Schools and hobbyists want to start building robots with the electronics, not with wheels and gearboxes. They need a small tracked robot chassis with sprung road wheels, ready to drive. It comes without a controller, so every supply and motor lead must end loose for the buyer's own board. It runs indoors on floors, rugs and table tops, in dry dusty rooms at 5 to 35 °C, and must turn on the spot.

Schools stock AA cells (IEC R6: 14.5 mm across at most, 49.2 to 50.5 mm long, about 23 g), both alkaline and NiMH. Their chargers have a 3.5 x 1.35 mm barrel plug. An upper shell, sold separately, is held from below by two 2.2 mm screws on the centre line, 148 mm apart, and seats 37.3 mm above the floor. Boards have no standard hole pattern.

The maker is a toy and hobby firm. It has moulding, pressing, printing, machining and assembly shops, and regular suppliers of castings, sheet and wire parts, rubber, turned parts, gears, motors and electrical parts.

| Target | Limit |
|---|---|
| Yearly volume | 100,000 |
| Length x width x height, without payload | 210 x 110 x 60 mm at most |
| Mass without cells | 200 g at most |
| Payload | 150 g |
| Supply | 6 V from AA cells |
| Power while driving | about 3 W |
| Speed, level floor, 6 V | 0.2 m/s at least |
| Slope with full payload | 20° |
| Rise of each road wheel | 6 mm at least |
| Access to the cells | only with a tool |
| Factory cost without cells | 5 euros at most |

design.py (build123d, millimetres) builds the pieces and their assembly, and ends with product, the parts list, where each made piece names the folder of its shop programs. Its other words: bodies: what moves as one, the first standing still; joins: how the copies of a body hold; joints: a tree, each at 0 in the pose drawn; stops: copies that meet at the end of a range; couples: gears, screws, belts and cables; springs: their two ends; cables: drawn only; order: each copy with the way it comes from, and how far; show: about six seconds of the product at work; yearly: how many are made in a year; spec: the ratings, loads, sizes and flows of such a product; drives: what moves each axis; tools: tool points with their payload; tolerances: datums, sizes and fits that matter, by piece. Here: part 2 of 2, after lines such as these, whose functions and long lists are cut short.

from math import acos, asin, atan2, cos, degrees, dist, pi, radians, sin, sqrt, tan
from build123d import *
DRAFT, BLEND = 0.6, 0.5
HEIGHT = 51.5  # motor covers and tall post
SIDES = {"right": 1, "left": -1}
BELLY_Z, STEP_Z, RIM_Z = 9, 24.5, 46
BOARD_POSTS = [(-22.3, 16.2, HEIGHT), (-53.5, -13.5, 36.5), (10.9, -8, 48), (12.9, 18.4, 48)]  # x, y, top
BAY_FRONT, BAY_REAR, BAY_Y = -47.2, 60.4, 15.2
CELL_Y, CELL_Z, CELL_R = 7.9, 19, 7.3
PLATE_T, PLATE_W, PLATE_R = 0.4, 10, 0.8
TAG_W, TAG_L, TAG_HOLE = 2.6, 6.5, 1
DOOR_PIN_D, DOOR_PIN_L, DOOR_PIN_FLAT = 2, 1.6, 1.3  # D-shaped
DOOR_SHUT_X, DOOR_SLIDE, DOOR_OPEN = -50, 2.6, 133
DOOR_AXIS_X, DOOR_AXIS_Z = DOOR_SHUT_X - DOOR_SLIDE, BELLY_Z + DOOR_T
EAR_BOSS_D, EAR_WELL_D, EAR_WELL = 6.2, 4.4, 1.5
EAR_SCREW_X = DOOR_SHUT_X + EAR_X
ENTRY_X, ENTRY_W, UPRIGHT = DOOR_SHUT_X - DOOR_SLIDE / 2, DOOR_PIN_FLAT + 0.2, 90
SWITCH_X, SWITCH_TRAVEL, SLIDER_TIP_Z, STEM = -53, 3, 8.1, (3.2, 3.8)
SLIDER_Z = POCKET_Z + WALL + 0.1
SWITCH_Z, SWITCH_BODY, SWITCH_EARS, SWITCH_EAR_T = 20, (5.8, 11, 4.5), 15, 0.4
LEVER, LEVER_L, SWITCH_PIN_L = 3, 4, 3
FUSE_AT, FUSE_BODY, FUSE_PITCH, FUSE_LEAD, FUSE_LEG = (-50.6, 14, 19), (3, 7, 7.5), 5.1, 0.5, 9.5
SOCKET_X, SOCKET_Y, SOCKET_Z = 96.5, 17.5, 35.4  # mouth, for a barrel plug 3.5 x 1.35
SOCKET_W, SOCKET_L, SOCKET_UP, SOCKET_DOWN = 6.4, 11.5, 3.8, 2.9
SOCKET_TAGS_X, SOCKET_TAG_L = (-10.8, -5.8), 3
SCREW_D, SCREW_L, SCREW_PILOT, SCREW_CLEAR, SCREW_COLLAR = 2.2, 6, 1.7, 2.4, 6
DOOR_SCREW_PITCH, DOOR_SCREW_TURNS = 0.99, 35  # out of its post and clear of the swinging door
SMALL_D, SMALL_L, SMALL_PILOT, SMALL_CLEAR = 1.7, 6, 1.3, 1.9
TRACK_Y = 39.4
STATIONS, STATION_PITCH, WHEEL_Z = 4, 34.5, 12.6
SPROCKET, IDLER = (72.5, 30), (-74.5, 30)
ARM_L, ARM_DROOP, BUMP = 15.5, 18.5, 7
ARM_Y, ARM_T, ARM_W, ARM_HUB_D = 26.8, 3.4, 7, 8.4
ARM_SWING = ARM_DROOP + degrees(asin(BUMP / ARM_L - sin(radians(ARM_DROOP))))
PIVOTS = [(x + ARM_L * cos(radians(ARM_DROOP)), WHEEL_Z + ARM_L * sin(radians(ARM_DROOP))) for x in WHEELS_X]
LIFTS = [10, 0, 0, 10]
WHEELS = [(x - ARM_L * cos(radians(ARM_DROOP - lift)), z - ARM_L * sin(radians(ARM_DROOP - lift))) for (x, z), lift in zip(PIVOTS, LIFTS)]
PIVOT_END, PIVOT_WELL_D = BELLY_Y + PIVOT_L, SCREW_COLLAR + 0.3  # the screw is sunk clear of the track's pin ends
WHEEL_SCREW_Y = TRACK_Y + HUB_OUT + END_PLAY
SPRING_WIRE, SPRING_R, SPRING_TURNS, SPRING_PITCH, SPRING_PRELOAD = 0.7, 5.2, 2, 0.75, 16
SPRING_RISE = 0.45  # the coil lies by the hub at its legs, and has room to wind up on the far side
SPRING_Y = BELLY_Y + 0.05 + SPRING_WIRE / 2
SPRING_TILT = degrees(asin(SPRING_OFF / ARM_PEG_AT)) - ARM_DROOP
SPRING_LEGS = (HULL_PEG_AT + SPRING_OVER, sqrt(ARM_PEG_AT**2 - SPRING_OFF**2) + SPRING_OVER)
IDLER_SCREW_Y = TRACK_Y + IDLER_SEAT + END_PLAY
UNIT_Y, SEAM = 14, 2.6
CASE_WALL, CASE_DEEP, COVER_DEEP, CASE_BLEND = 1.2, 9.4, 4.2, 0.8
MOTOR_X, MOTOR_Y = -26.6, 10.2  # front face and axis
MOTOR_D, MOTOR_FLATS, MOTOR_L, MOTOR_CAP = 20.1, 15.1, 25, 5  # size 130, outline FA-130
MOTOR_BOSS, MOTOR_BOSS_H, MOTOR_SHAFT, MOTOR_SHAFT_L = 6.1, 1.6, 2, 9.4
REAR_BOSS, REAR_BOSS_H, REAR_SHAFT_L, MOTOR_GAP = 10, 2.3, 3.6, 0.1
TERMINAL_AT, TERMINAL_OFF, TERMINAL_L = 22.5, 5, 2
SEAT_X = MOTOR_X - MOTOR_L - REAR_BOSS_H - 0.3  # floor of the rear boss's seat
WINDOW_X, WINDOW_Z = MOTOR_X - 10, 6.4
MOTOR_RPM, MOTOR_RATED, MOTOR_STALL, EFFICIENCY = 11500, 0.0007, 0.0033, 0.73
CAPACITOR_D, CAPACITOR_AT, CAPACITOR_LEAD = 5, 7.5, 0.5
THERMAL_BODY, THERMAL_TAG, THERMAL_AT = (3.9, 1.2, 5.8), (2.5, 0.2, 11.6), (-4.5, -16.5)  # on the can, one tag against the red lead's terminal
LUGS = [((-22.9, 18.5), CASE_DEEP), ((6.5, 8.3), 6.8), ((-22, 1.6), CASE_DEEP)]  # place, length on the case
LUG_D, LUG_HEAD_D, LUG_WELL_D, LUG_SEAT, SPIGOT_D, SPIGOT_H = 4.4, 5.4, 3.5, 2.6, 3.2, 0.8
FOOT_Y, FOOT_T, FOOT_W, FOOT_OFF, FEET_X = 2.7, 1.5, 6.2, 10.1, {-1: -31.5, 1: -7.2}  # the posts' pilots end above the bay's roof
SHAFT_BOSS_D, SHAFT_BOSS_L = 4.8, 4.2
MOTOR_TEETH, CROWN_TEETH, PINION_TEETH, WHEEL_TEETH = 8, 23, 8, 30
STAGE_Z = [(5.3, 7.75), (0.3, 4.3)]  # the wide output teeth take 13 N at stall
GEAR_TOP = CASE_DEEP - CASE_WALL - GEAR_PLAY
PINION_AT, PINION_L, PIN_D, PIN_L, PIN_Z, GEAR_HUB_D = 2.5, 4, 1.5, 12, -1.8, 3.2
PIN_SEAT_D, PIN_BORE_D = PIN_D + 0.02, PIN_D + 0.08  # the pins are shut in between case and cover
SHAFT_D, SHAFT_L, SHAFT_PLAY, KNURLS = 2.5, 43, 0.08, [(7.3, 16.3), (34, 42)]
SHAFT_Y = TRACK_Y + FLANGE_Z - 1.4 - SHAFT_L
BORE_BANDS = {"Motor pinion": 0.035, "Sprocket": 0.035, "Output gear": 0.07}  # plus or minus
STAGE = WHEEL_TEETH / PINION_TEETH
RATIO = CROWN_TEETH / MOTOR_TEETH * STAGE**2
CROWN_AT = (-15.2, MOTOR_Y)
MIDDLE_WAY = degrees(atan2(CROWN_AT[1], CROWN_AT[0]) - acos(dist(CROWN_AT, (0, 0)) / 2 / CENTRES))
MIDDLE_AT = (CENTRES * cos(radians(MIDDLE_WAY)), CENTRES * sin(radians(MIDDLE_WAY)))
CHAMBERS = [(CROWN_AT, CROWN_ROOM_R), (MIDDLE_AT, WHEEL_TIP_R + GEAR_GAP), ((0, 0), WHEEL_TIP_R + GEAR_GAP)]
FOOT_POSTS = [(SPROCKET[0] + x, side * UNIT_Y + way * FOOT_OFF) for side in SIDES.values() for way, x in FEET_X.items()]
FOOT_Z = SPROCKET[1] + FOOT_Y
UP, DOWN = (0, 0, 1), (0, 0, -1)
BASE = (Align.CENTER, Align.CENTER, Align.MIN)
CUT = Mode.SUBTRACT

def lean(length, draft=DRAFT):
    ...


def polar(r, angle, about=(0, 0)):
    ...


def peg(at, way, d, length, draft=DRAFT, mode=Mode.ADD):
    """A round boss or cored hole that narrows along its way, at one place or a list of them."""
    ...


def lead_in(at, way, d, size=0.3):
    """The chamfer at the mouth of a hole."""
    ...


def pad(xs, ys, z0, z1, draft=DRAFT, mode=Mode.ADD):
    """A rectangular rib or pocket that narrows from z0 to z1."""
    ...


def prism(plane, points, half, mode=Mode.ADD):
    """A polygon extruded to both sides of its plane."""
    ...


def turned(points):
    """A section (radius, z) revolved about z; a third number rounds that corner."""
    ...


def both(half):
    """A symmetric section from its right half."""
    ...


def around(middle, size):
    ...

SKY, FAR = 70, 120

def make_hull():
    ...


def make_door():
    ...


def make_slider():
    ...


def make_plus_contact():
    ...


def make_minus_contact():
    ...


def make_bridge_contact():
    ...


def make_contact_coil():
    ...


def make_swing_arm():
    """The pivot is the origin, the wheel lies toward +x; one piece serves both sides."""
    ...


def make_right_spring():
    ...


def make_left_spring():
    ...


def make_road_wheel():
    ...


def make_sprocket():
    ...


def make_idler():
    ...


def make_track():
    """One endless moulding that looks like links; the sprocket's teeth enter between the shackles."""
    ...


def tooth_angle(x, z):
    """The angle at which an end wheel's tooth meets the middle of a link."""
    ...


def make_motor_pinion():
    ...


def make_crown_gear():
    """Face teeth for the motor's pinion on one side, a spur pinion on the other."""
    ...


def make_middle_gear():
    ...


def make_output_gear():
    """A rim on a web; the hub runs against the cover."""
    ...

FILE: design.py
def make_output_shaft():
    # Two fine straight knurls, 2.55 over their crests to pass the bearings, carry gear and sprocket; they are drawn smooth
    with BuildPart() as shaft:
        Cylinder(SHAFT_D / 2, SHAFT_L, align=BASE)
        chamfer(shaft.edges().filter_by(GeomType.CIRCLE), 0.3)
    return shaft.part


def case_body(way, deep, grow, mode):
    """Gear chambers and motor room of one half, grown by a wall for its outside, where the edges are blended."""
    chambers, outside = [], grow == CASE_WALL
    for at, r in CHAMBERS:
        with BuildPart() as chamber:
            peg((*at, 0), (0, 0, way), 2 * (r + grow + 0.1), deep - CASE_WALL + grow)
            if at == CROWN_AT:
                pad((MOTOR_X + MOTOR_GAP + CASE_WALL - grow, at[0]), around(MOTOR_Y, 2 * (7.1 + grow)), 0, way * (deep - CASE_WALL + grow))
            if outside:
                fillet(chamber.faces().sort_by(Axis.Z)[::way][-1].edges(), CASE_BLEND)
        chambers.append(chamber.part)
    with BuildPart() as room:
        pad((MOTOR_X - MOTOR_L - 0.15 - grow, MOTOR_X + MOTOR_GAP + grow), around(MOTOR_Y, 2 * MOTOR_D), 0, way * (MOTOR_FLATS / 2 + MOTOR_GAP + grow))
        peg((-FAR, MOTOR_Y, 0), (1, 0, 0), MOTOR_D + MOTOR_GAP + 2 * grow, FAR, 0, Mode.INTERSECT)
        if outside:
            fillet([e for e in room.edges() if abs(e.center().Z) > 0.1], BLEND)
    add([*chambers, room.part], mode=mode)


def case_shell(way, deep):
    """What case and cover share: the shell, a shaft boss, a foot, and the round seat of the motor's rear boss."""
    foot_x, foot_z = FEET_X[-way], SEAM + way * FOOT_OFF
    bearing = CASE_WALL + SHAFT_BOSS_L
    bore = SHAFT_D + SHAFT_PLAY + 2 * lean(bearing)
    with BuildPart() as seat:
        pad((SEAT_X - CASE_WALL, MOTOR_X - MOTOR_L), around(MOTOR_Y, MOTOR_D), 0, way * MOTOR_D / 2)
        peg((-FAR, MOTOR_Y, 0), (1, 0, 0), REAR_BOSS + 2 * MOTOR_GAP + 2 * CASE_WALL, FAR, 0, Mode.INTERSECT)
    with BuildPart() as shell:
        case_body(way, deep, CASE_WALL, Mode.ADD)
        add(seat.part)
        peg((0, 0, way * deep), (0, 0, way), SHAFT_BOSS_D, SHAFT_BOSS_L)
        pad(around(foot_x, FOOT_W), (FOOT_Y - 0.07, FOOT_Y + FOOT_T + 0.07), foot_z - way * 7, foot_z + way * FOOT_W / 2, 0.5)
        peg((foot_x, 0, foot_z), (0, 1, 0), SCREW_CLEAR, FOOT_Y + FOOT_T + 1, 0, CUT)
        case_body(way, deep, 0, CUT)
        peg((MOTOR_X - 1, MOTOR_Y, 0), (1, 0, 0), MOTOR_BOSS + MOTOR_GAP, 3, 0, CUT)
        peg((SEAT_X, MOTOR_Y, 0), (1, 0, 0), REAR_BOSS + 2 * MOTOR_GAP, REAR_BOSS_H + 1, 0, CUT)
        peg((SEAT_X, MOTOR_Y, 0), (-1, 0, 0), MOTOR_SHAFT + 1, 2 * CASE_WALL, 0, CUT)
        peg((0, 0, way * (deep - CASE_WALL)), (0, 0, way), bore, bearing, mode=CUT)
        lead_in((0, 0, way * (deep - CASE_WALL)), (0, 0, way), bore)
    return shell.part


def make_gear_case():
    with BuildPart() as case:
        add(case_shell(1, CASE_DEEP))
        for at, length in LUGS:
            peg((*at, 0), UP, LUG_D, length)
            peg((*at, 0), DOWN, SPIGOT_D, SPIGOT_H, 5)  # locates the cover
            peg((*at, -SPIGOT_H), UP, SMALL_PILOT + 0.05, length - CASE_WALL + SPIGOT_H, mode=CUT)
        for at in (CROWN_AT, MIDDLE_AT):
            peg((*at, CASE_DEEP), UP, 4, 2.2)
            peg((*at, PIN_Z + PIN_L), DOWN, PIN_SEAT_D, 3, 0, CUT)
            lead_in((*at, CASE_DEEP - CASE_WALL), UP, PIN_SEAT_D, 0.2)
        # A post keeps the output gear against the cover
        peg((*polar(-3.6, MIDDLE_WAY), CASE_DEEP - CASE_WALL), DOWN, 2.4, GEAR_TOP - STAGE_Z[1][1])
    return case.part


def make_gear_cover():
    inside = CASE_WALL - COVER_DEEP
    with BuildPart() as cover:
        add(case_shell(-1, COVER_DEEP))
        for at, _ in LUGS:
            peg((*at, 0), DOWN, LUG_HEAD_D, COVER_DEEP)
            peg((*at, 0), DOWN, SPIGOT_D + 0.1, SPIGOT_H + 0.1, 5, CUT)
            peg((*at, 0), DOWN, SMALL_CLEAR, COVER_DEEP, 0, CUT)
            peg((*at, -LUG_SEAT), DOWN, LUG_WELL_D, 8, -DRAFT, CUT)
        for at in (CROWN_AT, MIDDLE_AT):
            peg((*at, inside), UP, GEAR_HUB_D + 0.1, -inside)
            peg((*at, 0), DOWN, PIN_SEAT_D, 0.2 - PIN_Z, 0, CUT)
            lead_in((*at, 0), DOWN, PIN_SEAT_D, 0.2)
        # Window for the motor's terminals and its thermal switch
        pad((MOTOR_X - MOTOR_L - 2, WINDOW_X), around(MOTOR_Y, MOTOR_D + 4), -WINDOW_Z, -MOTOR_FLATS, 0, CUT)
    return cover.part


# ---------------------------------------------------------------- bought parts

def make_motor():
    """The shaft points along +z from the front face; the terminals stand on the end cap's +y flat."""
    with BuildPart() as motor:
        for start, length, less in ((0, MOTOR_L - MOTOR_CAP, 0), (MOTOR_CAP - MOTOR_L, MOTOR_CAP, 0.4)):
            with BuildSketch(Plane.XY.offset(start)):
                Circle((MOTOR_D - less) / 2)
                Rectangle(MOTOR_D + 1, MOTOR_FLATS - less, mode=Mode.INTERSECT)
            extrude(amount=-length)
        fillet(motor.faces().sort_by(Axis.Z)[-1].edges(), 0.9)
        peg((0, 0, 0), UP, MOTOR_BOSS, MOTOR_BOSS_H, 0)
        peg((0, 0, -MOTOR_L), DOWN, REAR_BOSS, REAR_BOSS_H, 0)
        peg((0, 0, -MOTOR_L), DOWN, MOTOR_SHAFT, REAR_SHAFT_L, 0)  # the shaft's rear end is drawn with the can
        peg((0, 0, -2.6), UP, MOTOR_SHAFT + 0.04, 5, 0, CUT)
        with Locations(*[(x, MOTOR_FLATS / 2 - 0.5, -TERMINAL_AT) for x in (-TERMINAL_OFF, TERMINAL_OFF)]):
            Box(1.6, TERMINAL_L + 0.5, 0.4, align=(Align.CENTER, Align.MIN, Align.CENTER))
    return motor.part


def make_motor_shaft():
    with BuildPart() as shaft:
        peg((0, 0, -2.5), UP, MOTOR_SHAFT, MOTOR_SHAFT_L + 2.5, 0)
        chamfer(shaft.edges().group_by(Axis.Z)[-1], 0.2)
    return shaft.part


def make_capacitor():
    """A ceramic disc in the motor's frame; its two leads end on the terminals."""
    with BuildPart() as capacitor:
        peg((0, -1, -CAPACITOR_AT), (0, 1, 0), CAPACITOR_D, 2, 0)
        fillet(capacitor.edges().filter_by(GeomType.CIRCLE), 0.8)
        for side in SIDES.values():
            with BuildLine() as lead:
                FilletPolyline((side * 1.2, 0, 1 - CAPACITOR_AT), (side * TERMINAL_OFF, 0, -2.5), (side * TERMINAL_OFF, 0, 0), radius=1.5)
            with BuildSketch(Plane(lead.wire() @ 0, z_dir=lead.wire() % 0)):
                Circle(CAPACITOR_LEAD / 2)
            sweep(path=lead.wire())
    return capacitor.part


def make_thermal_switch():
    """A flat cut-out in the motor's frame; its tags lie clear of the can."""
    on_flat = (Align.CENTER, Align.MIN, Align.CENTER)
    with BuildPart() as switch:
        Box(*THERMAL_BODY, align=on_flat)
        with Locations((0, THERMAL_BODY[1] - THERMAL_TAG[1], 0)):
            Box(*THERMAL_TAG, align=on_flat)
    return switch.part


def make_fuse():
    """A radial PTC; one lead is bent over to the plus contact's tag"""
    thick, wide, high = FUSE_BODY
    tag_x, tag_y, leg = BAY_FRONT - FUSE_LEAD / 2 - FUSE_AT[0], CELL_Y - TAG_W / 2 - FUSE_AT[1], FUSE_PITCH / 2
    with BuildPart() as fuse:
        Box(thick, wide, high)
        fillet(fuse.edges().filter_by(Axis.X), 0.8)
        peg((0, leg, 0), UP, FUSE_LEAD, FUSE_LEG, 0)
        with BuildLine() as lead:
            FilletPolyline((0, -leg, 0), (0, -leg, FUSE_LEG), (tag_x, -leg, FUSE_LEG), (tag_x, tag_y, FUSE_LEG), radius=1)
        with BuildSketch():
            with Locations((0, -leg)):
                Circle(FUSE_LEAD / 2)
        sweep(path=lead.wire())
    return fuse.part


def make_switch():
    wide, long, high = SWITCH_BODY
    with BuildPart() as switch:
        with BuildSketch():
            RectangleRounded(wide, SWITCH_EARS + 4.4, 1)
            with Locations(*[(0, y) for y in around(0, SWITCH_EARS)]):
                Circle(SMALL_CLEAR / 2, mode=CUT)
        extrude(amount=SWITCH_EAR_T)
        Box(wide, long, high, align=BASE)
        Box(LEVER + 0.2, LEVER + SWITCH_TRAVEL + 0.2, 1.05, align=BASE, mode=CUT)
        with Locations(*[(0, k * SWITCH_TRAVEL, high) for k in (-1, 0, 1)]):
            Box(1.6, 0.4, SWITCH_PIN_L, align=BASE)
    return switch.part


def make_switch_lever():
    with BuildPart() as lever:
        pad(around(0, LEVER), around(0, LEVER), -LEVER_L, 1, 0)
    return lever.part


def make_socket():
    """The mouth is the origin and faces +x; the tags stand on top."""
    with BuildPart() as socket:
        pad((-SOCKET_L, 0), around(0, SOCKET_W), -SOCKET_DOWN, SOCKET_UP, 0)
        peg((0, 0, 0), (-1, 0, 0), 3.9, 8.5, 0, CUT)
    return socket.part


def make_socket_contacts():
    with BuildPart() as metal:
        peg((-8.5, 0, 0), (1, 0, 0), 1.3, 7.5, 0)
        fillet(metal.edges().group_by(Axis.X)[-1], 0.4)
        for x in SOCKET_TAGS_X:
            pad(around(x, 0.3), around(0, 1.6), SOCKET_UP, SOCKET_UP + SOCKET_TAG_L, 0)
        pad(around(sum(SOCKET_TAGS_X) / 2, 1.6), (-SOCKET_W / 2 - 0.3, -SOCKET_W / 2), 0, SOCKET_UP + SOCKET_TAG_L, 0)
    return metal.part


def cross_screw(d, length, head):
    """A tapping screw with a cross recess; head: its section from the bearing face up."""
    top = head[-1][1]
    with BuildPart() as screw:
        turned([(0, -length), (0.1 * d, -length), (d / 2, 0.8 * d - length), (d / 2, 0), *head, (0, top)])
        for plane in (Plane.XZ, Plane.YZ):
            prism(plane, both([(0.15 * d, 0.25 * top), (0.55 * d, top)]), 0.12 * d, CUT)
    return screw.part


def make_collar_screw():
    return cross_screw(SCREW_D, SCREW_L, [(SCREW_COLLAR / 2, 0), (SCREW_COLLAR / 2, 0.5), (2, 0.55), (1.9, 1.1), (1.3, 1.5)])


def make_small_screw():
    return cross_screw(SMALL_D, SMALL_L, [(1.6, 0), (1.6, 0.8), (1.1, 1.4)])


def make_door_screw():
    return cross_screw(SCREW_D, SCREW_L, [(2.1, 0), (2.1, 1.05), (1.4, 1.8)])


def make_gear_pin():
    with BuildPart() as pin:
        Cylinder(PIN_D / 2, PIN_L, align=BASE)
        chamfer(pin.edges().filter_by(GeomType.CIRCLE), 0.15)
    return pin.part


# ---------------------------------------------------------------- places

ON_ITS_BACK = Location((0, 0, HEIGHT), (180, 0, 0))


def world(x, y, z):
    return [x, -y, HEIGHT - z]


def place(at, z_dir=UP, x_dir=(1, 0, 0)):
    return ON_ITS_BACK * Location(Plane(at, x_dir=x_dir, z_dir=z_dir))


def outward(side, at, y, angle=0):
    """A place beside the hull with z outward and x at that angle from the tail toward the top."""
    return place((at[0], side * y, at[1]), (0, side, 0), (cos(radians(angle)), 0, sin(radians(angle))))


def spring_place(side, station):
    tilt = SPRING_TILT + LIFTS[station]
    return outward(side, polar(SPRING_RISE, 90 - tilt, PIVOTS[station]), SPRING_Y, -90 - tilt)


def unit(side):
    return place((SPROCKET[0], side * UNIT_Y + SEAM, SPROCKET[1]), (0, -1, 0))


def motor_place(side):
    return unit(side) * Location(Plane((MOTOR_X, MOTOR_Y, 0), x_dir=(0, -1, 0), z_dir=(1, 0, 0)))


def meshing(wheel_angle, way):
    """The angle of a pinion that lies in the direction way from its wheel."""
    return way + 180 + 180 / PINION_TEETH - (wheel_angle - way) * STAGE


MIDDLE_ANGLE = meshing(0, MIDDLE_WAY)
CROWN_ANGLE = meshing(MIDDLE_ANGLE, degrees(atan2(CROWN_AT[1] - MIDDLE_AT[1], CROWN_AT[0] - MIDDLE_AT[0])))
PINION_ANGLE = -90 + 180 / MOTOR_TEETH + (CROWN_ANGLE - 180) * CROWN_TEETH / MOTOR_TEETH
BOTH = list(SIDES.values())
DOOR_PLACE = place((DOOR_AXIS_X, 0, DOOR_AXIS_Z)) * Rot(0, DOOR_OPEN, 0)
MINUS_PLACE = place((BAY_FRONT, -CELL_Y, CELL_Z), (1, 0, 0), (0, 1, 0))
BRIDGE_PLACE = place((BAY_REAR, 0, CELL_Z), (-1, 0, 0), (0, -1, 0))

if __name__ == "__main__":
    track, sprocket, idler, wheel, arm = make_track(), make_sprocket(), make_idler(), make_road_wheel(), make_swing_arm()
    right_spring, left_spring, coil = make_right_spring(), make_left_spring(), make_contact_coil()
    case, cover, motor, motor_shaft, capacitor = make_gear_case(), make_gear_cover(), make_motor(), make_motor_shaft(), make_capacitor()
    pinion, crown, middle, output, shaft, pin = make_motor_pinion(), make_crown_gear(), make_middle_gear(), make_output_gear(), make_output_shaft(), make_gear_pin()
    screw, small_screw, thermal_switch = make_collar_screw(), make_small_screw(), make_thermal_switch()
    assembly = Compound(children=[
        ON_ITS_BACK * make_hull(),  # Hull-1
        DOOR_PLACE * make_door(),  # Door-1
        place((EAR_SCREW_X, 0, BELLY_Z + EAR_WELL), DOWN) * make_door_screw(),  # Door screw-1
        *[place((0, s * TRACK_Y, 0)) * track for s in BOTH],  # Track
        *[outward(s, SPROCKET, TRACK_Y, tooth_angle(*SPROCKET)) * sprocket for s in BOTH],  # Sprocket
        *[outward(s, IDLER, TRACK_Y, tooth_angle(*IDLER)) * idler for s in BOTH],  # Idler
        *[outward(s, at, TRACK_Y) * wheel for s in BOTH for at in WHEELS],  # Road wheel
        *[outward(s, p, ARM_Y, 180 + ARM_DROOP - lift) * arm for s in BOTH for p, lift in zip(PIVOTS, LIFTS)],  # Swing arm
        *[spring_place(1, k) * right_spring for k in range(STATIONS)],  # Right spring
        *[spring_place(-1, k) * left_spring for k in range(STATIONS)],  # Left spring
        *[outward(s, p, PIVOT_END) * screw for s in BOTH for p in PIVOTS],  # Axle screw
        *[outward(s, at, WHEEL_SCREW_Y, 30) * screw for s in BOTH for at in WHEELS],  # Axle screw
        *[outward(s, IDLER, IDLER_SCREW_Y) * screw for s in BOTH],  # Axle screw
        *[unit(s) * case for s in BOTH],  # Gear case
        *[unit(s) * cover for s in BOTH],  # Gear cover
        *[motor_place(s) * motor for s in BOTH],  # Motor
        *[motor_place(s) * motor_shaft for s in BOTH],  # Motor shaft
        *[motor_place(s) * Pos(0, MOTOR_FLATS / 2 + TERMINAL_L - 0.4, -TERMINAL_AT - 0.2) * capacitor for s in BOTH],  # Capacitor
        *[motor_place(s) * Pos(THERMAL_AT[0], MOTOR_FLATS / 2, THERMAL_AT[1]) * thermal_switch for s in BOTH],  # Thermal switch
        *[motor_place(s) * Location((0, 0, PINION_AT), (0, 0, PINION_ANGLE)) * pinion for s in BOTH],  # Motor pinion
        *[unit(s) * Location((*CROWN_AT, 0), (0, 0, CROWN_ANGLE)) * crown for s in BOTH],  # Crown gear
        *[unit(s) * Location((*MIDDLE_AT, 0), (0, 0, MIDDLE_ANGLE)) * middle for s in BOTH],  # Middle gear
        *[unit(s) * output for s in BOTH],  # Output gear
        *[outward(s, SPROCKET, SHAFT_Y) * shaft for s in BOTH],  # Output shaft
        *[unit(s) * Pos(*at, PIN_Z) * pin for s in BOTH for at in (CROWN_AT, MIDDLE_AT)],  # Gear pin
        *[unit(s) * Location((*at, -LUG_SEAT), (180, 0, 0)) * small_screw for s in BOTH for at, _ in LUGS],  # Small screw
        *[place((SWITCH_X, y, SWITCH_Z + SWITCH_EAR_T)) * small_screw for y in around(0, SWITCH_EARS)],  # Small screw
        *[place((x, y, FOOT_Z + FOOT_T)) * screw for x, y in FOOT_POSTS],  # Drive screw
        place((SWITCH_X, SWITCH_TRAVEL / 2, SLIDER_Z)) * make_slider(),  # Slider-1
        place((SWITCH_X, 0, SWITCH_Z)) * make_switch(),  # Switch-1
        place((SWITCH_X, SWITCH_TRAVEL / 2, SWITCH_Z)) * make_switch_lever(),  # Switch lever-1
        place(FUSE_AT) * make_fuse(),  # Fuse-1
        place((SOCKET_X, SOCKET_Y, SOCKET_Z)) * make_socket(),  # Socket-1
        place((SOCKET_X, SOCKET_Y, SOCKET_Z)) * make_socket_contacts(),  # Socket contacts-1
        place((BAY_FRONT, CELL_Y, CELL_Z), (1, 0, 0), (0, 1, 0)) * make_plus_contact(),  # Plus contact-1
        MINUS_PLACE * make_minus_contact(),  # Minus contact-1
        BRIDGE_PLACE * make_bridge_contact(),  # Bridge contact-1
        MINUS_PLACE * Pos(0, 0, PLATE_T) * coil,  # Contact coil-1
        BRIDGE_PLACE * Pos(-CELL_Y, 0, PLATE_T) * coil,  # Contact coil-2
    ])


# ---------------------------------------------------------------- product

ACROSS = [0, 1, 0]
BLACK = "black plastic"
MOTOR = f"small brushed DC motor 130, 6 V, {MOTOR_RPM} rpm, stall 0.8 A"
SWITCH = "slide switch SPDT with mounting ears, 3 mm travel, 2 A 30 V DC"
SOCKET = "DC barrel socket 3.5 x 1.35, 12 V 1 A"
COLLAR_SCREW = {"bought": "washer-head tapping screw ST2.2 x 6, cross recess", "material": "steel", "grams": 0.3,
                "threads": [{"male": True, "d": SCREW_D, "pitch": -0.8, "from": [0, 0, 0], "to": [0, 0, -SCREW_L]}]}


def made(name, material, finish, **more):
    return {name: {"folder": name.lower().replace(" ", "_"), "material": material, "finish": finish, **more}}


def point(location, x=0, y=0, z=0):
    return list((location * Pos(x, y, z)).position)


def lead(colour, *points):
    """A 26 AWG wire through points of the upright vehicle."""
    spots = [Vector(*world(*p)) for p in points]
    ways = [(spots[min(k + 1, len(spots) - 1)] - spots[max(k - 1, 0)]).normalized() for k in range(len(spots))]
    return {"d": 1.2, "finish": f"{colour} plastic", "through": [["frame", list(p), list(w)] for p, w in zip(spots, ways)]}


bodies = {"frame": ["Hull-1"], "door": ["Door-1"], "door screw": ["Door screw-1"], "slider": ["Slider-1", "Switch lever-1"]}
UNSCREWED = 360 * DOOR_SCREW_TURNS
joints = [
    {"name": "door screw", "type": "screw", "on": "frame", "moves": "door screw", "at": world(EAR_SCREW_X, 0, BELLY_Z), "axis": [0, 0, 1],
     "pitch": DOOR_SCREW_PITCH, "range": [0, UNSCREWED], "comes_out": True},
    {"name": "door", "type": "turn-slide", "on": "frame", "moves": "door", "at": world(DOOR_AXIS_X, 0, DOOR_AXIS_Z), "axis": [1, 0, 0], "about": ACROSS,
     "range": {"slide": [0, DOOR_SLIDE], "turn": [0, DOOR_OPEN]}, "after": {"door screw": UNSCREWED},
     "holds_by": "hand"},  # open it swings freely; shut, the pins, the tabs and the screw hold it
    {"name": "switch", "type": "slide", "on": "frame", "moves": "slider", "at": world(SWITCH_X, SWITCH_TRAVEL / 2, SWITCH_Z), "axis": ACROSS,
     "range": [0, SWITCH_TRAVEL], "after": {"door.turn": DOOR_OPEN, "door.slide": DOOR_SLIDE}, "holds_by": ["Switch-1", "Switch lever-1"]},
]
joins = [["Plus contact-1", "Hull-1", "press"], ["Minus contact-1", "Hull-1", "press"], ["Bridge contact-1", "Hull-1", "press"],
         ["Contact coil-1", "Minus contact-1", "solder"], ["Contact coil-2", "Bridge contact-1", "solder"],
         ["Fuse-1", "Plus contact-1", "solder"], ["Socket-1", "Hull-1", "glue"]]
stops = [{"joint": "door.slide", "at": end, "between": ["Door-1", "Hull-1"]} for end in (0, DOOR_SLIDE)]
couples, springs, drives = [], [], []
FROM_TUB, FROM_BELLY = [0, 0, -1], [0, 0, 1]

order = [
    {"put": ["Hull-1"]},
    {"group": "minus", "steps": [{"put": ["Minus contact-1"]}, {"put": ["Contact coil-1"], "from": [1, 0, 0], "travel": 5}]},
    {"put": ["@minus"], "from": FROM_BELLY, "travel": 30},
    {"group": "bridge", "steps": [{"put": ["Bridge contact-1"]}, {"put": ["Contact coil-2"], "from": [-1, 0, 0], "travel": 5}]},
    {"put": ["@bridge"], "from": FROM_BELLY, "travel": 30},
    {"put": ["Plus contact-1"], "from": FROM_BELLY, "travel": 30},
    {"put": ["Slider-1"], "from": FROM_TUB, "travel": 50},
    {"put": ["Switch-1", "Switch lever-1"], "from": FROM_TUB, "travel": 45},
    {"put": [f"Small screw-{2 * len(LUGS) + k}" for k in (1, 2)], "from": FROM_TUB, "travel": 45},
    {"put": ["Fuse-1"], "from": FROM_TUB, "travel": 40},
    {"put": ["Socket-1", "Socket contacts-1"], "from": FROM_TUB, "travel": 25},
]


def hinge(name, moves, at, axis=ACROSS, on="frame", **more):
    bodies[name] = moves
    joints.append({"name": name, "type": "hinge", "on": on, "moves": name, "at": at, "axis": axis, **more})


for n, (name, side) in enumerate(SIDES.items(), 1):
    drive, out, frame = f"{name} drive", [0, -side, 0], unit(side)
    sprocket_copy, track_copy, pins = f"Sprocket-{n}", f"Track-{n}", [f"Gear pin-{2 * n - 1}", f"Gear pin-{2 * n}"]
    # Motor, crown gear, middle gear, output gear, sprocket
    hinge(drive, [f"Output shaft-{n}", f"Output gear-{n}", sprocket_copy], point(frame))
    hinge(f"{name} middle gear", [f"Middle gear-{n}"], point(frame, *MIDDLE_AT))
    hinge(f"{name} crown gear", [f"Crown gear-{n}"], point(frame, *CROWN_AT))
    hinge(f"{name} rotor", [f"Motor shaft-{n}", f"Motor pinion-{n}"], point(motor_place(side)), [1, 0, 0])
    hinge(f"{name} idler", [f"Idler-{n}"], world(IDLER[0], side * TRACK_Y, IDLER[1]))
    couples += [
        {"follows": f"{name} middle gear", "drive": drive, "ratio": -STAGE, "between": [f"Middle gear-{n}", f"Output gear-{n}"]},
        {"follows": f"{name} crown gear", "drive": f"{name} middle gear", "ratio": -STAGE, "between": [f"Crown gear-{n}", f"Middle gear-{n}"]},
        {"follows": f"{name} rotor", "drive": f"{name} crown gear", "ratio": CROWN_TEETH / MOTOR_TEETH, "between": [f"Motor pinion-{n}", f"Crown gear-{n}"]},
        {"follows": f"{name} idler", "drive": drive, "between": [f"Idler-{n}", sprocket_copy], "belt": track_copy},
    ]
    drives.append({"joint": drive, "by": [f"Motor-{n}", f"Motor shaft-{n}"], "rated": round(MOTOR_RATED * RATIO * EFFICIENCY, 3),
                   "peak": round(MOTOR_STALL * RATIO * EFFICIENCY, 3), "speed": round(6 * MOTOR_RPM / RATIO), "brake": False})
    joins += [[f"Motor pinion-{n}", f"Motor shaft-{n}", "press"], [f"Output gear-{n}", f"Output shaft-{n}", "press"],
              [sprocket_copy, f"Output shaft-{n}", "press"], [f"Capacitor-{n}", f"Motor-{n}", "solder"],
              [f"Thermal switch-{n}", f"Motor-{n}", "glue"]]
    stations = range((n - 1) * STATIONS + 1, n * STATIONS + 1)
    coils = [f"{name.title()} spring-{k + 1}" for k in range(STATIONS)]
    for k, (m, pivot, (x, z)) in enumerate(zip(stations, PIVOTS, WHEELS)):
        arm_name, wheel_name, ends = f"{name} arm {k + 1}", f"{name} wheel {k + 1}", [-LIFTS[k], round(ARM_SWING - LIFTS[k], 1)]
        hinge(arm_name, [f"Swing arm-{m}", f"Axle screw-{2 * STATIONS + m}"], world(pivot[0], side * ARM_Y, pivot[1]), [0, -1, 0], range=ends)
        hinge(wheel_name, [f"Road wheel-{m}"], world(x, side * TRACK_Y, z), on=arm_name)
        stops += [{"joint": arm_name, "at": angle, "between": [f"Swing arm-{m}", "Hull-1"]} for angle in ends]
        couples.append({"follows": wheel_name, "drive": drive, "between": [f"Road wheel-{m}", sprocket_copy], "belt": track_copy})
        seat = spring_place(side, k)
        springs.append({"copy": coils[k], "from": ["frame", point(seat, SPRING_R, -side * SPRING_LEGS[0])],
                        "to": [arm_name, point(seat, SPRING_R, side * SPRING_LEGS[1], SPRING_TURNS * SPRING_PITCH)]})
    open_side = [0, -1, 0]
    order += [
        {"group": drive, "steps": [
            {"put": [f"Gear case-{n}"]},
            {"put": pins, "from": open_side, "travel": 15},
            {"put": [f"Middle gear-{n}"], "from": open_side, "travel": 20},
            {"put": [f"Crown gear-{n}"], "from": open_side, "travel": 20},
            {"group": f"{name} output", "steps": [{"put": [f"Output shaft-{n}"]}, {"put": [f"Output gear-{n}"], "from": [0, side, 0], "travel": 20}]},
            {"put": [f"@{name} output"], "from": open_side, "travel": 45},
            {"group": f"{name} motor", "steps": [{"put": [f"Motor-{n}", f"Motor shaft-{n}"]}, {"put": [f"Motor pinion-{n}"], "from": [1, 0, 0], "travel": 10}]},
            {"put": [f"@{name} motor"], "from": open_side, "travel": 45},
            {"put": [f"Gear cover-{n}"], "from": open_side, "travel": 45},
            {"put": [f"Small screw-{(n - 1) * len(LUGS) + k + 1}" for k in range(len(LUGS))], "from": open_side, "travel": 30},
            {"put": [f"Thermal switch-{n}"], "from": open_side, "travel": 25},
            {"put": [f"Capacitor-{n}"], "from": open_side, "travel": 25},
            {"put": [sprocket_copy], "from": out, "travel": 20}]},  # pressed on with the shaft's inner end on the anvil
        {"put": coils, "from": out, "travel": 25},  # each is wound in the open and left under its saddle, with its legs on peg and lug
        {"put": [f"Swing arm-{m}" for m in stations], "from": out, "travel": 25},
        {"put": [f"Axle screw-{m}" for m in stations], "from": out, "travel": 25},
        {"put": [f"Road wheel-{m}" for m in stations], "from": out, "travel": 20},
        {"put": [f"Axle screw-{2 * STATIONS + m}" for m in stations], "from": out, "travel": 15},
        {"put": [f"@{drive}"], "from": FROM_TUB, "travel": 40},
        {"put": [f"Drive screw-{2 * n - 1}", f"Drive screw-{2 * n}"], "from": FROM_TUB, "travel": 30},
        {"put": [f"Idler-{n}"], "from": out, "travel": 20},
        {"put": [f"Axle screw-{4 * STATIONS + n}"], "from": out, "travel": 15},
        {"put": [track_copy], "in_place": "wound"},  # it is stretched over the wheels by hand
    ]
ENTRY_SLIDE = ENTRY_X + (DOOR_PIN_D - DOOR_PIN_FLAT) / 2 - DOOR_AXIS_X
order += [
    # The door stands upright, drops through the notches, slides forward and leans open
    {"put": ["Door-1"], "turn": {"at": world(DOOR_AXIS_X, 0, DOOR_AXIS_Z), "axis": ACROSS, "angle": DOOR_OPEN - UPRIGHT}, "path": [[ENTRY_SLIDE, 0, 0], [0, 0, 20]]},
    {"put": ["Door screw-1"], "from": FROM_BELLY, "travel": 20},
]

TAG_X, TAG_Z = BAY_FRONT + PLATE_T / 2, CELL_Z + PLATE_W / 2 + TAG_L
PINS_Z, SOCKET_TAG_Z = SWITCH_Z + SWITCH_BODY[2] + SWITCH_PIN_L, SOCKET_Z + SOCKET_UP + SOCKET_TAG_L


def terminal(side, level):
    return SPROCKET[0] + MOTOR_X - TERMINAL_AT, side * UNIT_Y + SEAM + MOTOR_FLATS / 2 + TERMINAL_L, SPROCKET[1] + MOTOR_Y + level * TERMINAL_OFF


def thermal_tag(side):
    """The free tag of a motor's thermal switch, where its red lead starts."""
    x = SPROCKET[0] + MOTOR_X + THERMAL_AT[1] + THERMAL_TAG[2] / 2 - 0.5
    return x, side * UNIT_Y + SEAM + MOTOR_FLATS / 2 + THERMAL_BODY[1], SPROCKET[1] + MOTOR_Y - THERMAL_AT[0]


# Supply: four AA cells in series, 6 V (4.8 V NiMH); 0.2 A idling, 0.5 A driving, 1.6 A with both motors stalled.
# Plus contact through the fuse to the switch's middle pin. The fuse holds the driving current; one stalled motor takes it past its hold current, two trip it surely.
# ON feeds the red supply lead; OFF, which is the stop, joins the pack to the socket's pin, for NiMH cells and a 0.3 A charger only.
# Minus contact to the black supply lead and to the socket's sleeve.
# Each motor has 100 nF across it and a red and a black lead, the red one through the thermal switch on its can. The chassis is sold without a controller:
# six loose ends lie in the bow for the buyer's two-channel H-bridge (1 A a channel), and no motor runs until they are joined.
# There is no brake, encoder or sensor. All leads are soldered; the stripped ends are drawn covered
cables = [
    lead("red", (FUSE_AT[0], FUSE_AT[1] + FUSE_PITCH / 2, FUSE_AT[2] + FUSE_LEG), (-46, 12, 36), (-37, 6, 39), (-34, -1, 39), (-42, -3, 39), (-50, -0.5, 35), (SWITCH_X, 0, PINS_Z)),
    lead("red", (SWITCH_X, -SWITCH_TRAVEL, PINS_Z), (-54, -4, 35), (-53, -8, 43), (-46, -16, 47), (-36, -22, 48)),
    lead("black", (TAG_X, -CELL_Y, TAG_Z), (-49, -8, 37), (-56, -7, 43), (-68, -3, 45), (-78, 2, 45)),
    lead("red", (SWITCH_X, SWITCH_TRAVEL, PINS_Z), (-52, 4, 35), (-44, 4, 42), (-20, 3, 45), (10, 2, 47), (35, 2.5, 49), (60, 4, 49.5), (72, 10, 49.5),
         (82, 16, 48), (SOCKET_X + SOCKET_TAGS_X[0], SOCKET_Y, SOCKET_TAG_Z)),
    lead("black", (TAG_X, -CELL_Y, TAG_Z), (-44, -8, 35), (-34, -6, 36), (-10, -2, 38), (15, 3, 42), (35, 4, 46), (60, 3, 47), (74, 7, 47.5),
         (86, 14, 48), (SOCKET_X + SOCKET_TAGS_X[1], SOCKET_Y, SOCKET_TAG_Z)),
    lead("red", thermal_tag(-1), (31, -1.3, 46), (23.4, -1.1, 47.4), (19, 0.5, 45), (8, 0, 42), (-10, 2, 40), (-35, 8, 43), (-60, 10, 46), (-70, 8, 46)),
    lead("black", terminal(-1, -1), (19, 0.5, 34), (8, 0.5, 32), (-10, -4, 33), (-30, -14, 38), (-48, -20, 42), (-62, -21, 43)),
    lead("red", thermal_tag(1), (31, 26.7, 46), (23.4, 26.9, 47.4), (18, 26.8, 46), (6, 25.5, 44), (-10, 24, 43), (-35, 22, 42), (-58, 17, 43), (-70, 14, 44)),
    lead("black", terminal(1, -1), (18, 26.8, 34.5), (6, 25, 34), (-6, 18, 33), (-18, 8, 33), (-32, 12, 35), (-48, 19, 39), (-64, 21, 40)),
]

AT_BUMP = {f"{name} arm {k + 1}": round(ARM_SWING - lift, 1) for k, lift in enumerate(LIFTS) for name in SIDES}

product = {
    "name": "Tracked robot chassis with sprung road wheels",
    "yearly": 100000,
    "pieces": {
        **made("Hull", "ABS", BLACK), **made("Door", "ABS", BLACK), **made("Slider", "ABS", "#e0281e plastic"),
        **made("Track", "rubber NR", "black rubber"),
        **made("Sprocket", "acetal (POM)", BLACK), **made("Idler", "acetal (POM)", BLACK),
        **made("Road wheel", "ABS", BLACK), **made("Swing arm", "acetal (POM)", BLACK),
        **made("Right spring", "spring steel", "blackened steel"), **made("Left spring", "spring steel", "blackened steel"),
        **made("Gear case", "ABS", BLACK), **made("Gear cover", "ABS", BLACK),
        **made("Motor pinion", "acetal (POM)", "white plastic"), **made("Crown gear", "PA6", "white plastic"),
        **made("Middle gear", "acetal (POM)", "white plastic"), **made("Output gear", "PA6", "white plastic"),
        **made("Output shaft", "cold-heading steel C10C", "zinc steel"),
        **made("Plus contact", "steel DC01", "nickel"), **made("Minus contact", "steel DC01", "nickel"), **made("Bridge contact", "steel DC01", "nickel"),
        **made("Contact coil", "spring steel", "nickel"),
        "Motor": {"bought": MOTOR, "material": "steel", "finish": "zinc steel", "grams": 16.6},
        "Motor shaft": {"bought": MOTOR, "material": "steel", "finish": "steel", "grams": 0.3},
        "Capacitor": {"bought": "ceramic disc capacitor 100 nF 50 V", "material": "ceramic", "finish": "#c8602c paint", "grams": 0.15},
        "Thermal switch": {"bought": "miniature thermal cut-out with strip tags, resettable, opens at 77 °C, 9 V DC, 2 A", "material": "pbt", "finish": BLACK, "grams": 0.1},
        "Fuse": {"bought": "resettable PTC fuse, radial, 0.65 A hold, 1.3 A trip, 16 V", "material": "epoxy", "finish": "#b08a30 paint", "grams": 0.3},
        "Switch": {"bought": SWITCH, "material": "zinc steel", "finish": "zinc steel", "grams": 0.9},
        "Switch lever": {"bought": SWITCH, "material": "pom", "finish": BLACK, "grams": 0.06},
        "Socket": {"bought": SOCKET, "material": "pbt", "finish": BLACK, "grams": 0.5},
        "Socket contacts": {"bought": SOCKET, "material": "brass, nickel-plated", "finish": "nickel", "grams": 0.15},
        "Gear pin": {"bought": "ISO2338 1.5x12"},
        "Small screw": {"bought": "TAPPING 1.7x6"},
        "Door screw": {"bought": "TAPPING 2.2x6", "finish": "blackened steel"},
        "Axle screw": {**COLLAR_SCREW, "finish": "blackened steel"},
        "Drive screw": {**COLLAR_SCREW, "finish": "nickel"},
    },
    "bodies": bodies,
    "joins": joins,
    "joints": joints,
    "stops": stops,
    "couples": couples,
    "springs": springs,
    "drives": drives,
    "tools": [{"on": "Hull-1", "at": world(*BOARD_POSTS[2]), "payload_kg": 0.15}],
    "cables": cables,
    "order": order,
    "show": [
        {"move": {"door screw": UNSCREWED}, "seconds": 0.4},
        {"move": {"door.turn": DOOR_OPEN}, "seconds": 0.8},
        {"move": {"door.slide": DOOR_SLIDE}, "seconds": 0.2},
        {"move": {"door screw": 0}, "seconds": 0.5},
        {"move": {"switch": SWITCH_TRAVEL}, "seconds": 0.2},
        {"move": {"right drive": 720, "left drive": 720}, "seconds": 1.4, "steady": True},
        {"move": {"right drive": 1080, "left drive": 1080, **AT_BUMP}, "seconds": 0.7, "steady": True},
        {"move": {"right drive": 1440, "left drive": 1440, **{a: 0 for a in AT_BUMP}}, "seconds": 0.7, "steady": True},
        {"move": {"right drive": 2160, "left drive": 720}, "seconds": 1.4, "steady": True},
    ],
    "tolerances": {name: {"features": [{"at": [0, 0, PINION_L / 2], "size": [-band, band]}]} for name, band in BORE_BANDS.items()},
    "spec": {"size": [None, 97, None], "grams": 166, "volts": 6, "watts": 3},
}
